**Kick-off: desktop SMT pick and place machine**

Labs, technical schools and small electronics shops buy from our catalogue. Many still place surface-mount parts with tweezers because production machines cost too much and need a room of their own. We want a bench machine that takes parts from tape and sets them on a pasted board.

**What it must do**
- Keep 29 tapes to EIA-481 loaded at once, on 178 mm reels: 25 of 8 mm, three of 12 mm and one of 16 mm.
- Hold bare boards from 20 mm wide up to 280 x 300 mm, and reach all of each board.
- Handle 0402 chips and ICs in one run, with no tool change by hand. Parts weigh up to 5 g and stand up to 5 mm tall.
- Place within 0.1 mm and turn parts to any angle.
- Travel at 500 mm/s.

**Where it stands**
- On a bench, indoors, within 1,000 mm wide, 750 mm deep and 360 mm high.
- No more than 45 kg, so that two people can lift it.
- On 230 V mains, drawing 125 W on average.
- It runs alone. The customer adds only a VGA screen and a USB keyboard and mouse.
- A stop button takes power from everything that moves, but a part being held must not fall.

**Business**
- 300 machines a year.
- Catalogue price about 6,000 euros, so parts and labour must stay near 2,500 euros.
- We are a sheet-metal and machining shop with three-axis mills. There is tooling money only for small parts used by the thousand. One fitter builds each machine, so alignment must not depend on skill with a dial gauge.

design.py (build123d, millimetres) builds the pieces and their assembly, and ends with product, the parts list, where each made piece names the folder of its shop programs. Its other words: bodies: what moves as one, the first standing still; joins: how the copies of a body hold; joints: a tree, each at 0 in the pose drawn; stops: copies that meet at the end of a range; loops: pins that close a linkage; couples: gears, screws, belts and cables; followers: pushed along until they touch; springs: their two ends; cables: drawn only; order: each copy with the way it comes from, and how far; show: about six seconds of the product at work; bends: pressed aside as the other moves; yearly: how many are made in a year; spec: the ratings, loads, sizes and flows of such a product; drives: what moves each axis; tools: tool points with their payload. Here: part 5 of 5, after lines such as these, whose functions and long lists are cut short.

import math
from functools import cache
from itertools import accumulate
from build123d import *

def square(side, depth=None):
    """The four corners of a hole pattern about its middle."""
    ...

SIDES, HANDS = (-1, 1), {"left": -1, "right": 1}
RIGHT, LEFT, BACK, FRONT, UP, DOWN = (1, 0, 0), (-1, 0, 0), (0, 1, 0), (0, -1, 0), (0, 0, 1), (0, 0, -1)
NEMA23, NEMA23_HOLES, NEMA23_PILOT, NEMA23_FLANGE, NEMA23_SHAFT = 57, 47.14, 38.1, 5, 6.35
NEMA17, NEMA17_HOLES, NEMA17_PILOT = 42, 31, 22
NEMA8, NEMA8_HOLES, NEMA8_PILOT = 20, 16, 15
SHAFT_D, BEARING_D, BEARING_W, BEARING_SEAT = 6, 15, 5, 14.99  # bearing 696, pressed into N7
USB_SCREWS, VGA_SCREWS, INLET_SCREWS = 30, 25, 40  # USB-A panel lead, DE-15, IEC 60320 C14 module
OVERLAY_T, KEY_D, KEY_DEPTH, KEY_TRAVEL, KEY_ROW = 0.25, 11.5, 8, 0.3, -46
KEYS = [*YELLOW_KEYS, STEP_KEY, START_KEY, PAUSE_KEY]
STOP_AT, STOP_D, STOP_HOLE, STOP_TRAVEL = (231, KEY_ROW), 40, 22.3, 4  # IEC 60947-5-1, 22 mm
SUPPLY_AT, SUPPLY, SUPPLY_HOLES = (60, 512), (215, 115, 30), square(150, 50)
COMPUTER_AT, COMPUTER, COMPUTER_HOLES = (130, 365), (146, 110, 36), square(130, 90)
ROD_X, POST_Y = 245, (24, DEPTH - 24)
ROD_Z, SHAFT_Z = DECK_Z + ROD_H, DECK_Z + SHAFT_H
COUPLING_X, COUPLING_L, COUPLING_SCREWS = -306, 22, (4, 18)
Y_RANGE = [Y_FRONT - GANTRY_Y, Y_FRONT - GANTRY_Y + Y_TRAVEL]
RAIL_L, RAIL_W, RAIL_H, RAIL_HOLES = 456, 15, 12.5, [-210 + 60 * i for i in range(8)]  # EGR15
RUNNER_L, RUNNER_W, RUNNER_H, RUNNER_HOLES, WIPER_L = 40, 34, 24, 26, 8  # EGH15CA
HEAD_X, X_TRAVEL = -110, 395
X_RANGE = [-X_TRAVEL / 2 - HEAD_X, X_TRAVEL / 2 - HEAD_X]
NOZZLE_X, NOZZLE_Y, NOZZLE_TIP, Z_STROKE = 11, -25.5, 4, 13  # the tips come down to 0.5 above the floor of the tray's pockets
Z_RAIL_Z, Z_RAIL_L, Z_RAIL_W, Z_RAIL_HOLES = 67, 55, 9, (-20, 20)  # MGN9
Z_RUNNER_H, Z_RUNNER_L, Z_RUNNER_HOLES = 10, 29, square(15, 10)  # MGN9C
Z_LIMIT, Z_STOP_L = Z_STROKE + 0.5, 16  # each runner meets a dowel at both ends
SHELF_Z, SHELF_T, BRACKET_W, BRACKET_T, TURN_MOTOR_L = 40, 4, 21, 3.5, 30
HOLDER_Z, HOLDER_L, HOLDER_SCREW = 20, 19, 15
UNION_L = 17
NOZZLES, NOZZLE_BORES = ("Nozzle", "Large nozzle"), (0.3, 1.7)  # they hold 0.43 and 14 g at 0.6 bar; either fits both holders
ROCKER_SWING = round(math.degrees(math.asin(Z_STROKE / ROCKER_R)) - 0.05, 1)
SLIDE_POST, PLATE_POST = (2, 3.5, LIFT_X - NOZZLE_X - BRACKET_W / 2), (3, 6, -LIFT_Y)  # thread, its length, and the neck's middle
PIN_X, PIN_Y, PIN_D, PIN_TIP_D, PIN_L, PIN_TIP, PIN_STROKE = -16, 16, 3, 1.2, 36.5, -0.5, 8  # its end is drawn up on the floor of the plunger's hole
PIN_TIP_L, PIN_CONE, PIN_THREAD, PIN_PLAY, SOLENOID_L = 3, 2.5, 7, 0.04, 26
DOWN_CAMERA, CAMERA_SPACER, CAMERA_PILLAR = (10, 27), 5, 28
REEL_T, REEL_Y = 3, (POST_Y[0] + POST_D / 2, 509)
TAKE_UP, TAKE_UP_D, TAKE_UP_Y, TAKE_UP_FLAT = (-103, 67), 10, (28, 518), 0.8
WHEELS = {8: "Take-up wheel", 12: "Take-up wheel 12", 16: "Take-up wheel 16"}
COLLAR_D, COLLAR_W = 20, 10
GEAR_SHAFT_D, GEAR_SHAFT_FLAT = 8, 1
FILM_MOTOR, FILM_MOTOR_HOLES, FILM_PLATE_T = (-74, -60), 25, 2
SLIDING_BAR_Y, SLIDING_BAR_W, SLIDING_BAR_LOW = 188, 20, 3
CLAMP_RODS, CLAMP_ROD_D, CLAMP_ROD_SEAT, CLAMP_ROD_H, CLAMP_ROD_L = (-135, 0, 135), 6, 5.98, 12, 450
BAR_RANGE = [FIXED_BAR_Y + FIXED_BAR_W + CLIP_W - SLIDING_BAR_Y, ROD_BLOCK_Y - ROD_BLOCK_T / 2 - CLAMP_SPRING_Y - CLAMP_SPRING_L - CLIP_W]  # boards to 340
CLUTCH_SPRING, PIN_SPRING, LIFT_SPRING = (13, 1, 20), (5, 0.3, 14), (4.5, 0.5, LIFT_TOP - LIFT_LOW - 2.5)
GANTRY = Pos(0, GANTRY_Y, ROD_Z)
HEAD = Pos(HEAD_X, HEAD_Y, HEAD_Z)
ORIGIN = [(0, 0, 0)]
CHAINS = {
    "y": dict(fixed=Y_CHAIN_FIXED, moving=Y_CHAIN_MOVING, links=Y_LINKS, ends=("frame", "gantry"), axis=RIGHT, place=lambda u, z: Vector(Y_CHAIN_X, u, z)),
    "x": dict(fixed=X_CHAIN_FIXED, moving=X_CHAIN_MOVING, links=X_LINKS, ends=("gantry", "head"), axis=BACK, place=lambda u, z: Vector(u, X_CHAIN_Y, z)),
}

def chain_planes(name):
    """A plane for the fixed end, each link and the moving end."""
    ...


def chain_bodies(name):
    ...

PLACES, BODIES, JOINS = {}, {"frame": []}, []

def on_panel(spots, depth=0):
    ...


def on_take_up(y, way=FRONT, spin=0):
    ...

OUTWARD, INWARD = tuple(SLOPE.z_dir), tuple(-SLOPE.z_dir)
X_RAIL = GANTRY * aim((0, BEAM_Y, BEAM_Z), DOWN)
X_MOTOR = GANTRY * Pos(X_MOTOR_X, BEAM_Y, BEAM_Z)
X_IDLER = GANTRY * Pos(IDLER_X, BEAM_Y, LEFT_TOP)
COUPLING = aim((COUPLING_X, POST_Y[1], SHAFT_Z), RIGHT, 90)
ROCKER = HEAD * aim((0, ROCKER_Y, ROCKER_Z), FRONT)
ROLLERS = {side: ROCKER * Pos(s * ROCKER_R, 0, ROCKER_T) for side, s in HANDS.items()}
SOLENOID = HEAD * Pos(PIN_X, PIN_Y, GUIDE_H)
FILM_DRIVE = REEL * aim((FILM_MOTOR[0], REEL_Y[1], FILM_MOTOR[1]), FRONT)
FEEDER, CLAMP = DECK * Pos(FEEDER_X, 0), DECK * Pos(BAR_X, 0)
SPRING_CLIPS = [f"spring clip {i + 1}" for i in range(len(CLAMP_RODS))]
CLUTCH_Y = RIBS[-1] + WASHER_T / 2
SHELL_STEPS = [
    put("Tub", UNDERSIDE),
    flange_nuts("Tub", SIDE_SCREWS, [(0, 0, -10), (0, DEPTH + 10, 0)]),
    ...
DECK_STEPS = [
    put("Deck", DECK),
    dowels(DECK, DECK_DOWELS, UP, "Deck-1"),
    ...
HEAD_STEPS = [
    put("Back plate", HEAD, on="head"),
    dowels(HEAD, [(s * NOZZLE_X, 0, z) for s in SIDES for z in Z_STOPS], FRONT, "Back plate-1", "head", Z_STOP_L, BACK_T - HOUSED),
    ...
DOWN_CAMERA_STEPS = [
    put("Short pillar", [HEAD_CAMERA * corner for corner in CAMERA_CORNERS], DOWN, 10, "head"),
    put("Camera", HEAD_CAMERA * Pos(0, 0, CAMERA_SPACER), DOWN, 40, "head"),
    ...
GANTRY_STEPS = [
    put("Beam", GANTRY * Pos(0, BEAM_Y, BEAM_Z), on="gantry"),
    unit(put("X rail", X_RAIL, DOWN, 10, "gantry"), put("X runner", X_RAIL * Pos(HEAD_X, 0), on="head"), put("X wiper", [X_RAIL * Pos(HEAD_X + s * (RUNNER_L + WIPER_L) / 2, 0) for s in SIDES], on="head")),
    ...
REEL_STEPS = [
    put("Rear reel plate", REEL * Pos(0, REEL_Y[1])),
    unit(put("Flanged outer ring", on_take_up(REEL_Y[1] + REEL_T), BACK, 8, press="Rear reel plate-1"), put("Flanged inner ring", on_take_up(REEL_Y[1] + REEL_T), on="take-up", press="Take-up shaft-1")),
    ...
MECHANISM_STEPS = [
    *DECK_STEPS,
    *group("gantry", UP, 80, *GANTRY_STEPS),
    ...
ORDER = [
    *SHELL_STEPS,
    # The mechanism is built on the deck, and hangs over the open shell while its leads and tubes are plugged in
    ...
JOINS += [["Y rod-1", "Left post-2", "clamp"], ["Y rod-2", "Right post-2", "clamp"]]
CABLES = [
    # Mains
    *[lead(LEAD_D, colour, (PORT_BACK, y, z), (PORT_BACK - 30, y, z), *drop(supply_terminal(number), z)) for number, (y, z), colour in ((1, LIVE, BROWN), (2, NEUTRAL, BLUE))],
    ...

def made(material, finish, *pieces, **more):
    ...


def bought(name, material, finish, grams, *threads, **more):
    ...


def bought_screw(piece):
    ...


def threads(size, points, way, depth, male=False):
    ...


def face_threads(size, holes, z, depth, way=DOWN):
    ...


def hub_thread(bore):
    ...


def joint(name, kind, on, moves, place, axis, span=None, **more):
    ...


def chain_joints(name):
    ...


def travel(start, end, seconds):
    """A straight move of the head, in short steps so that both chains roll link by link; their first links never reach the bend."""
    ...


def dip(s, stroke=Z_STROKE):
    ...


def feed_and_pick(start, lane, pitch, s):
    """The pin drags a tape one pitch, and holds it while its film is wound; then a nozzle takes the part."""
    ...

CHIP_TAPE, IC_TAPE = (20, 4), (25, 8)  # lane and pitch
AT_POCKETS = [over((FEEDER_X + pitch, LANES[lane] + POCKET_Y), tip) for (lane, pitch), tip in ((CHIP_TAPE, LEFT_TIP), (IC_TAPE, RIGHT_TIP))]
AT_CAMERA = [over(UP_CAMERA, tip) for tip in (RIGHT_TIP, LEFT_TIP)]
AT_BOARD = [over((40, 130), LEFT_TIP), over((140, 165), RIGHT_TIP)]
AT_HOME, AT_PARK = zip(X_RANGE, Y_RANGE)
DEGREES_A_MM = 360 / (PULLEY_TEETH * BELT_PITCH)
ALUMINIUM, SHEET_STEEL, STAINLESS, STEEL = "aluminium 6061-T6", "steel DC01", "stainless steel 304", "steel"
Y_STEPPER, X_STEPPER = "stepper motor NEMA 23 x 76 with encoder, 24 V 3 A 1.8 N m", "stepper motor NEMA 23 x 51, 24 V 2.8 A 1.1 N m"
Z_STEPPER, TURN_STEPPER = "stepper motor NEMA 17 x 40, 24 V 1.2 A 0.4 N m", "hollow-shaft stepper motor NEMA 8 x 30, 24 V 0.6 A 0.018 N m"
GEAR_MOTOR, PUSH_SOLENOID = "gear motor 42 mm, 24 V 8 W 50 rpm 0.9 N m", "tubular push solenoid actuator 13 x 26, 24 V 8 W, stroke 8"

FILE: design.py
X_GUIDE, Z_GUIDE, FOLLOWER = "linear guide EGH15CA on rail 456", "linear guide MGN9C on rail 55", "cam follower bearing CFS3"
KEY_SWITCH, STOP_SWITCH, INLET = "tactile switch 12 x 12 with round cap", "emergency stop switch 22 mm, twist release, 2 NC 10 A", "mains inlet IEC C14 with switch, 3.15 A fuse and filter, 250 V"
LIMIT_SWITCH = "subminiature limit switch with curled leaf lever and 2.8 mm tags, 5 A"
Y_CHAIN, X_CHAIN, FLANGED = "drag chain 10 x 20 R28", "drag chain 10 x 15 R28", "flanged ball bearing F608ZZ"
NOZZLE, LARGE_NOZZLE = "vacuum nozzle, Juki 500 pattern, bore 0.3", "vacuum nozzle Juki 505"

product = {
    "name": "Desktop SMT pick and place machine",
    "yearly": 300,
    "pieces": {
        **made(SHEET_STEEL, "#e2e4ea paint", "Tub", "Front panel", "Rear wall", "Port plate"),
        **made("aluminium 5052-H32", "#f1f3f8 paint", "Cover wrap", "Cover face"),
        **made("galvanised steel DX51D", "zinc steel", "Tape chute", "Chain riser", "Film motor plate"),
        **made(STAINLESS, "stainless steel", "Chain mast", "Chain tray", "Peel strip", "Drive washer"),
        **made("mild steel S235", "blackened steel", "Front reel plate"),
        **made("mild steel S235", "zinc steel", "Rear reel plate"),
        **made(ALUMINIUM, "aluminium", "Deck", "Left post", "Right post", "Y motor plate", "Y motor foot", "Left block", "Right block", "Beam", "X motor plate", "Belt jaw"),
        **made(ALUMINIUM, "aluminium", "Back plate", "Carriage plate", "Belt arm", "Rocker", "Nozzle bracket", "Pin guide", "Feeder block", "Fixed bar", "Sliding bar", "Rod block", "IC tray"),
        **made(ALUMINIUM, "aluminium", "Y belt toe", "Y belt tensioner", "X belt toe"),
        **made("stainless steel 303", "stainless steel", "Cross shaft", "Y idler axle", "X idler axle", "Tie rod", "Take-up shaft"),
        **made("stainless steel 303", "stainless steel", "Drag pin", threads=threads(3, [(0, 0, PIN_L)], DOWN, PIN_THREAD, True)),  # not magnetic: it passes through the solenoid's air gap
        **made("stainless spring steel 301", "stainless steel", "Lane spring 8", "Lane spring 12", "Lane spring 16", flexible=True),
        **made("spring steel", "steel", "Clutch spring", "Clamp spring", "Pin spring", "Lift spring"),
        **made("acetal (POM)", "#dcdfde plastic", *WHEELS.values()),
        **made("acetal (POM)", "black plastic", "Camera housing"),
        **made("acrylic", "black plastic", "Camera lid"),
        **made("felt", "felt", "Felt ring"),
        **made("PET", "#a3a6b6 plastic", "Overlay"),
        **made("FR4", "green plastic", "Main board", "Jog board", "Run board", "Head board", "Up light", "Down light"),
        **{piece: bought_screw(piece) for piece in PLACES if " screw M" in piece},
        **{piece: {"bought": f"ISO2338 {piece.split()[-1]}"} for piece in PLACES if piece.startswith("Dowel")},
        "Lock nut M3": {"bought": "ISO10511 M3"},
        "Clinch nut M3": {"bought": "CLINCH M3"},
        "Clinch nut": {"bought": "CLINCH M4"},
        "Standoff M3x8": {"bought": "STANDOFF M3x8"},
        "Standoff M3x6": {"bought": "STANDOFF M3x6"},
        "Bearing outer ring": {"bought": "BEARING 696"},
        "Bearing inner ring": {"bought": "BEARING 696"},
        "Bearing spacer": bought("spacer sleeve 14.9 x 12 x 10", "aluminium", "aluminium", 1.7),
        "Flanged outer ring": bought(FLANGED, STEEL, STEEL, 9),
        "Flanged inner ring": bought(FLANGED, STEEL, STEEL, 4),
        "Short pillar": bought("brass standoff M2 x 5, male-female", "brass", "brass", 0.3, threads(2, ORIGIN, DOWN, 3.5, True), threads(2, [(0, 0, CAMERA_SPACER)], DOWN, 4)),
        "Long pillar": bought("brass standoff M2 x 28, male-female", "brass", "brass", 1.8, threads(2, ORIGIN, DOWN, 4, True), threads(2, [(0, 0, CAMERA_PILLAR)], DOWN, 4)),
        "Spring post M2": bought("slotted anchor post M2 with shoulder", STEEL, "zinc steel", 0.3, threads(2, ORIGIN, DOWN, SLIDE_POST[1], True)),
        "Spring post M3": bought("slotted anchor post M3 with shoulder", STEEL, "zinc steel", 2, threads(3, ORIGIN, DOWN, PLATE_POST[1], True)),
        "Foot": bought("rubber foot 22 x 10 with steel washer", "rubber", "black rubber", 4),
        "Key switch": bought(KEY_SWITCH, "PA6", "black plastic", 1),
        "Yellow key": bought(KEY_SWITCH, "ABS", "#e6df1e plastic", 0.6),
        "Green key": bought(KEY_SWITCH, "ABS", "#19c866 plastic", 0.6),
        "Red key": bought(KEY_SWITCH, "ABS", "#e23a26 plastic", 0.6),
        "Lamp": bought("indicator LED, 3 mm, red, 2 V 5 mA", "PC", "#d84a2a plastic", 0.1),
        "Stop body": bought(STOP_SWITCH, "PA6", "black plastic", 12, threads(22, ORIGIN, DOWN, 14, True)),
        "Stop mushroom": bought(STOP_SWITCH, "PA6", "#e5302f plastic", 14),
        "Stop contacts": bought("contact block 2 NC 10 A with ring nut, for a 22 mm stop switch", "PA6", "dark grey plastic", 28, threads(22, ORIGIN, DOWN, 13)),
        "Mains inlet": bought(INLET, "PA6", "black plastic", 40),
        "Mains rocker": bought(INLET, "PC", "#b8201c plastic", 1),
        "Inlet boot": bought("insulating boot for an IEC inlet module", "rubber", "black rubber", 16),
        "Computer switch": bought("momentary rocker switch 21 x 15, snap-in, 6 A", "PA6", "black plastic", 4),
        "USB socket": bought("twin USB-A panel socket", "PVC", "dark grey plastic", 14, face_threads(3, [(s * USB_SCREWS / 2, 0) for s in SIDES], 0, 7)),
        "VGA socket": bought("DE-15 VGA panel socket", "PVC", "#4763c8 plastic", 14, face_threads(3, [(s * VGA_SCREWS / 2, 0) for s in SIDES], 0, 7)),
        "Earth lug": bought("earth ring terminal M4", "copper", "zinc steel", 1),
        "Power supply": bought("enclosed power supply 230 V to 24 V 200 W", "aluminium", "aluminium", 660, face_threads(4, SUPPLY_HOLES, 0, 5, UP)),
        "Computer": bought("fanless embedded computer 24 V 20 W with RS-232 port", "aluminium", "dark grey paint", 850, face_threads(3, COMPUTER_HOLES, 0, 6, UP)),
        "Stepper driver": bought("microstep driver DM542, 24 V 4.2 A", "aluminium", "black paint", 280),
        "Video capture": bought("two-input USB video capture module 5 V 1 W", "ABS", "black plastic", 35),
        "Pump": bought("diaphragm air pump 24 V 5 W on a rubber saddle", STEEL, "zinc steel", 270),
        "Valve": bought("3/2 solenoid valve 24 V 2 W", "aluminium", "dark grey plastic", 45),
        "Manifold": bought("three-way push-in manifold for 4 mm tube", "PA6", "black plastic", 7),
        "Filter": bought("vacuum filter for 4 mm tube", "PC", "white plastic", 12),
        "Vacuum sensor": bought("in-line vacuum sensor 5 V, 0 to -100 kPa", "ABS", "black plastic", 10),
        "Camera": bought("board camera 32 x 32 with M12 lens, 5 V 0.5 W", "FR4", "black plastic", 14),
        "Window": bought("glass disc 46 x 1", "glass", "clear", 4),
        "Limit switch": bought(LIMIT_SWITCH, "PA6", "black plastic", 1.8),
        "Limit lever": bought(LIMIT_SWITCH, "stainless spring steel 301", "stainless steel", 0.12, flexible=True),
        "Fork sensor": bought("slotted optical sensor 5 V", "PC", "black plastic", 1.5),
        "Y rod": bought("hardened chromed linear shaft 12 h6 x 562", STEEL, "chrome", 499),
        "Y bushing": bought("linear ball bushing LM12LUU", STEEL, "blackened steel", 80),
        "Clamp rod": bought("hardened chromed linear shaft 6 h6 x 450", STEEL, "chrome", 100),
        "Clamp bushing": bought("linear ball bushing LM6UU", STEEL, "blackened steel", 8),
        "Rod clip": bought("spring band clip 6 mm", "spring steel", "brass", 1),
        "Pulley": bought("timing pulley HTD 3M, 20 teeth, bore 6", "brass", "brass", 52, hub_thread(SHAFT_D)),
        "Motor pulley": bought("timing pulley HTD 3M, 20 teeth, bore 6.35", "brass", "brass", 52, hub_thread(NEMA23_SHAFT)),
        "Film pulley": bought("timing pulley HTD 3M, 36 teeth, bore 8", "aluminium", "aluminium", 42, hub_thread(GEAR_SHAFT_D)),
        "Take-up pulley": bought("timing pulley HTD 3M, 60 teeth, bore 10", "aluminium", "aluminium", 105, hub_thread(TAKE_UP_D)),
        "Y belt": bought("timing belt HTD 3M, 10 wide, open, 380 teeth", "rubber", "black rubber", 27),
        "X belt": bought("timing belt HTD 3M, 10 wide, 391 teeth", "rubber", "black rubber", 28),
        "Film belt": bought("timing belt HTD 3M, 10 wide, 135 teeth", "rubber", "black rubber", 10),
        "Coupling": bought("flexible shaft coupling 19 x 22, bores 6.35 and 6", "aluminium", "aluminium", 14, threads(4, [(9.5, 0, z) for z in COUPLING_SCREWS], LEFT, 6.3)),
        "Y motor": bought(Y_STEPPER, STEEL, "black paint", 950),
        "Y rotor": bought(Y_STEPPER, STEEL, STEEL, 300),
        "X motor": bought(X_STEPPER, STEEL, "black paint", 480),
        "X rotor": bought(X_STEPPER, STEEL, STEEL, 180),
        "Z motor": bought(Z_STEPPER, STEEL, "black paint", 210, face_threads(3, square(NEMA17_HOLES), 0, 4.5)),
        "Z rotor": bought(Z_STEPPER, STEEL, STEEL, 70),
        "Turn motor": bought(TURN_STEPPER, STEEL, "black paint", 48, face_threads(2, square(NEMA8_HOLES), 0, 3)),
        "Turn rotor": bought(TURN_STEPPER, STEEL, STEEL, 12),
        "Film motor": bought(GEAR_MOTOR, STEEL, "zinc steel", 330, face_threads(3, square(FILM_MOTOR_HOLES), 0, 6)),
        "Film motor shaft": bought(GEAR_MOTOR, STEEL, STEEL, 35),
        "Solenoid": bought(PUSH_SOLENOID, STEEL, "zinc steel", 18, threads(8, ORIGIN, DOWN, 5, True)),
        "Coil tags": bought(PUSH_SOLENOID, "PA6", "black plastic", 0.1),
        "Plunger": bought(PUSH_SOLENOID, STEEL, STEEL, 4.5, threads(3, [(0, 0, 12)], UP, 6), threads(3, [(0, 0, SOLENOID_L + PIN_SPRING[2] + 5)], DOWN, 7, True)),
        "Pin bush": bought("oil-filled sintered bronze bush 3 x 5 x 10", "sintered bronze", "bronze", 0.9),
        "X rail": bought(X_GUIDE, STEEL, STEEL, 570),
        "X runner": bought(X_GUIDE, STEEL, STEEL, 140, face_threads(4, square(RUNNER_HOLES), RUNNER_H, 6)),
        "X wiper": bought(X_GUIDE, "acetal (POM)", "#a3202a plastic", 5),
        "Z rail": bought(Z_GUIDE, STEEL, STEEL, 21),
        "Z runner": bought(Z_GUIDE, STEEL, STEEL, 16, face_threads(3, [(z, x) for x, z in Z_RUNNER_HOLES], Z_RUNNER_H, 3)),
        "Roller stud": bought(FOLLOWER, STEEL, STEEL, 1, threads(3, ORIGIN, DOWN, 6, True)),
        "Roller": bought(FOLLOWER, STEEL, STEEL, 0.5),
        "Rotary union": bought("rotary vacuum union with O-ring, 5 mm shaft to 4 mm tube", "aluminium", "aluminium", 3),
        "Nozzle holder": bought("nozzle holder with ball catch and 2 mm cushion, Juki 500 pattern, bore 5", "brass", "stainless steel", 9, threads(3, [(5, 0, HOLDER_SCREW)], LEFT, 2.5)),
        "Nozzle": bought(NOZZLE, STEEL, "blackened steel", 3),
        "Nozzle collar": bought(NOZZLE, "acetal (POM)", "#1fa84a plastic", 1),
        "Large nozzle": bought(LARGE_NOZZLE, STEEL, "blackened steel", 3),
        "Large nozzle collar": bought(LARGE_NOZZLE, "acetal (POM)", "#1fa84a plastic", 1),
        **{f"Y chain {part}": bought(Y_CHAIN, "PA6", "#33333d plastic", 3) for part in ("anchor", "link", "end")},
        **{f"X chain {part}": bought(X_CHAIN, "PA6", "#26262b plastic", 2.6) for part in ("anchor", "link", "end")},
        "Collar": bought("shaft collar DIN 705 A10", STEEL, "zinc steel", 17, threads(5, [(0, COLLAR_D / 2, COLLAR_W / 2)], FRONT, (COLLAR_D - TAKE_UP_D) / 2)),
        "Bumper": bought("self-adhesive rubber bumper 7 x 1", "rubber", "black rubber", 0.05),
        "Reel guide": bought("nylon spacer 16 x 6.2 x 8", "PA6", "#a9aca8 plastic", 1.6),
        "Deck bushing": bought("snap-in cable grommet for a 32 mm hole", "PA6", "black plastic", 2),
        "Wall bushing": bought("snap-in cable grommet for a 19 mm hole", "PA6", "black plastic", 0.7),
        "Lead bush": bought("snap-in cable grommet for a 6 mm hole", "PA6", "black plastic", 0.15),
        "Light bush": bought("snap-in cable grommet for a 9.5 mm hole", "PA6", "black plastic", 0.25),
        "Mast grommet": bought("rubber cable grommet for a 6 mm hole", "rubber", "black rubber", 0.15),
        "Toothed washer": bought("toothed lock washer DIN 6797 A4.3", "spring steel", "zinc steel", 0.1),
        "Cable tie": bought("cable tie 2.5 x 100", "PA6", "black plastic", 0.3, flexible=True),
        "Mast spacer": bought("spacer washer 9 x 4.3 x 2", STEEL, "zinc steel", 0.8),
    },
    "bodies": BODIES,
    "joins": JOINS,

    "joints": [
        joint("y", "slide", "frame", "gantry", GANTRY, BACK, Y_RANGE),
        joint("x", "slide", "gantry", "head", X_RAIL * Pos(HEAD_X, 0, RAIL_H / 2), RIGHT, X_RANGE),
        joint("z", "hinge", "head", "rocker", ROCKER, BACK, [-ROCKER_SWING, ROCKER_SWING]),
        *[joint(f"{side} lift", "slide", "head", f"{side} slide", HEAD * Pos(s * NOZZLE_X, -5, Z_RAIL_Z), UP, [-Z_LIMIT, Z_LIMIT]) for side, s in HANDS.items()],
        *[joint(f"{side} turn", "hinge", f"{side} slide", f"{side} nozzle", HEAD * Pos(s * NOZZLE_X, NOZZLE_Y, SHELF_Z), UP, [-180, 180]) for side, s in HANDS.items()],
        *[joint(f"{side} roller", "hinge", "rocker", f"{side} roller", place, BACK) for side, place in ROLLERS.items()],
        joint("pin", "slide", "head", "drag pin", SOLENOID, DOWN, [0, PIN_STROKE]),
        joint("take-up", "hinge", "frame", "take-up", on_take_up(REEL_Y[0]), BACK),
        joint("film motor", "hinge", "frame", "film motor", FILM_DRIVE, BACK),
        joint("cross shaft", "hinge", "frame", "cross shaft", COUPLING, RIGHT),
        *[joint(f"{side} idler", "hinge", "frame", f"{side} idler", Pos(s * ROD_X, POST_Y[0], SHAFT_Z), RIGHT) for side, s in HANDS.items()],
        joint("x rotor", "hinge", "gantry", "x rotor", X_MOTOR, UP),
        joint("x idler", "hinge", "gantry", "x idler", X_IDLER, UP),
        joint("board width", "slide", "frame", "sliding bar", CLAMP * Pos(0, SLIDING_BAR_Y, CLAMP_ROD_H), BACK, BAR_RANGE, after={"stop clip": BAR_RANGE[0], **dict.fromkeys(SPRING_CLIPS, BAR_RANGE[1])}),
        joint("stop clip", "slide", "frame", "stop clip", PLACES["Rod clip"][0], BACK, [BAR_RANGE[0], 0], holds_by=["Rod clip-1", "Clamp rod-2"]),
        *[joint(clip, "slide", "frame", clip, PLACES["Rod clip"][i], BACK, [0, BAR_RANGE[1]], holds_by=[f"Rod clip-{i + 1}", f"Clamp rod-{i}"]) for i, clip in enumerate(SPRING_CLIPS, 1)],
        joint("stop", "slide", "frame", "stop button", on_panel([STOP_AT])[0], INWARD, [0, STOP_TRAVEL], holds_by=["Stop mushroom-1", "Stop body-1"]),
        *[joint(f"key {i + 1}", "slide", "frame", f"key {i + 1}", place, INWARD, [0, KEY_TRAVEL], holds_by=[*BODIES[f"key {i + 1}"], f"Key switch-{i + 1}"]) for i, place in enumerate(on_panel(KEYS))],
        *chain_joints("y"),
        *chain_joints("x"),
    ],
    "stops": [{"joint": f"{side} lift", "at": s * Z_LIMIT, "between": [f"Z runner-{i + 1}", f"Dowel 3x16-{2 * i + 1 + (s > 0)}"]} for i, side in enumerate(HANDS) for s in SIDES],
    "loops": [{"between": chain_bodies(name)[-2:], "at": chain_planes(name)[-1].origin, "axis": chain["axis"]} for name, chain in CHAINS.items()],
    "couples": [
        {"follows": "cross shaft", "drive": "y", "ratio": -DEGREES_A_MM, "between": ["Pulley-3", "Belt jaw-1"], "belt": "Y belt-1"},
        {"follows": "left idler", "drive": "cross shaft", "between": ["Pulley-2", "Pulley-3"], "belt": "Y belt-1"},
        {"follows": "right idler", "drive": "cross shaft", "between": ["Pulley-4", "Pulley-5"], "belt": "Y belt-2"},
        {"follows": "x rotor", "drive": "x", "ratio": DEGREES_A_MM, "between": ["Motor pulley-1", "Belt arm-1"], "belt": "X belt-1"},
        {"follows": "x idler", "drive": "x rotor", "between": ["Pulley-1", "Motor pulley-1"], "belt": "X belt-1"},
        {"follows": "film motor", "drive": "take-up", "between": ["Film pulley-1", "Take-up pulley-1"], "belt": "Film belt-1"},
    ],
    "followers": [{"joint": f"{side} lift", "between": [f"Nozzle bracket-{i}", f"Roller-{i}"], "toward": 1} for i, side in enumerate(HANDS, 1)],
    "bends": [[f"Limit lever-{i}", cam] for i, cam in enumerate(("Left block-1", "Right block-1", "Belt jaw-2", "Belt jaw-2"), 1)],
    "springs": [
        *[{"copy": f"Lift spring-{i + 1}", "from": [f"{side} slide", place.position], "to": ["head", (place * Pos(0, 0, LIFT_SPRING[2])).position]} for i, (side, place) in enumerate(zip(HANDS, PLACES["Lift spring"]))],
        {"copy": "Clutch spring-1", "from": ["take-up", on_take_up(CLUTCH_Y).position], "to": ["take-up", on_take_up(CLUTCH_Y + CLUTCH_SPRING[2]).position]},
        {"copy": "Pin spring-1", "from": ["head", (SOLENOID * Pos(0, 0, SOLENOID_L)).position], "to": ["drag pin", (SOLENOID * Pos(0, 0, SOLENOID_L + PIN_SPRING[2])).position]},
    ],
    "drives": [
        {"joint": "y", "by": ["Y motor-1", "Y rotor-1"], "rated": 100, "peak": 185, "speed": 500},
        {"joint": "x", "by": ["X motor-1", "X rotor-1"], "rated": 65, "peak": 115, "speed": 500},
        {"joint": "z", "by": ["Z motor-1", "Z rotor-1"], "rated": 0.3, "peak": 0.4, "speed": 625},
        *[{"joint": f"{side} turn", "by": [f"Turn motor-{i + 1}", f"Turn rotor-{i + 1}"], "rated": 0.012, "peak": 0.018, "speed": 1800} for i, side in enumerate(HANDS)],
        {"joint": "pin", "by": ["Solenoid-1", "Plunger-1"], "rated": 3, "peak": 5, "speed": 270},  # near the end of its stroke; it starts with 0.5 N against 0.2 N of spring
        {"joint": "take-up", "by": ["Film motor-1", "Film motor shaft-1"], "rated": 1.4, "peak": 3, "speed": 180},
    ],
    "tools": [{"on": f"{piece}-1", "at": PLACES[piece][0].position, "payload_kg": 0.005} for piece in NOZZLES],  # with the 505 in that holder; the 0.3 mm bore is for chips
    # Rails
    #   230 V, 1 A: inlet with switch, fuse and filter -> supply; earth -> lug on the tub -> supply; a second lug on the tub -> deck
    #   24 V, 8.3 A from the supply: computer (0.9 A) and main board (1.1 A), each by its own 2-core lead
    #   24 V motor rail, 5 A: supply -> both NC contacts of the stop switch -> X and Y drivers -> main board, which senses it
    #   5 V, 1 A and 3.3 V, 0.2 A from the main board's regulators: cameras, sensors, encoder, drivers' inputs, controller, keys
    #   the main board's two fuses reset themselves; the mains fuse is in the inlet's drawer, and the filters lie behind the port plate
    # Loads
    #   X motor, 2.8 A: its DM542, by a 4-core lead through the Y chain
    #   Y motor, 3 A: its DM542, by a 4-core lead through the left wall; its encoder: timer 4 of the main board
    #   step and direction inputs of both DM542, 5 V 13 mA: a MOSFET each on the main board
    #   Z motor, 1.2 A, and both nozzle motors, 0.6 A: three A4988 on the main board, by the 12-core motor cable and the head board
    #   solenoid, 0.33 A (signal cable), and film motor, 0.33 A (left wall): a MOSFET each, on the motor rail
    #   three pumps, 0.2 A, two valves, 0.08 A, and two lights: a MOSFET each, on 24 V, so that a stop drops no part
    #   X limit switches, rocker and pin sensors, down camera's 5 V: signal cable; Y limit switches, vacuum sensors, up camera's 5 V: own leads
    #   keys and lamps: MCP23017 on the jog board, by I2C; computer: RS-232, by a MAX3232 on the main board
    #   both cameras' video: a 75 ohm coaxial lead each -> capture module -> computer, by USB
    # Air: pump -> valve -> filter -> sensor -> tube through both chains -> rotary union -> hollow shaft -> nozzle
    # No axis has a brake, and there is no fan
    "cables": CABLES,
    "order": ORDER,
    "show": [
        *travel((0, 0), AT_HOME, 0.7),
        *feed_and_pick(AT_HOME, *CHIP_TAPE, -1),
        *feed_and_pick(AT_POCKETS[0], *IC_TAPE, 1),
        *travel(AT_POCKETS[1], AT_CAMERA[0], 0.5),
        {"move": {"right turn": 180}, "seconds": 0.25},
        *travel(*AT_CAMERA, 0.15),
        {"move": {"left turn": -180}, "seconds": 0.25},
        *travel(AT_CAMERA[1], AT_BOARD[0], 0.45),
        *dip(-1),
        *travel(*AT_BOARD, 0.35),
        *dip(1),
        *travel(AT_BOARD[1], AT_PARK, 0.6),
        *travel(AT_PARK, (0, 0), 0.65),
    ],
    "spec": {
        "grams": 39000,
        "volts": 230,
        "watts": 125,
        # From each nozzle's shank to its rotary union
        "flows": [{"of": "air", "bar": 0.6, "in": (PLACES[piece][0] * Pos(0, 0, 14)).position, "out": (union * Pos(0, 0, UNION_L - 4)).position, "bore": bore} for piece, bore, union in zip(NOZZLES, NOZZLE_BORES, PLACES["Rotary union"])],
    },
}
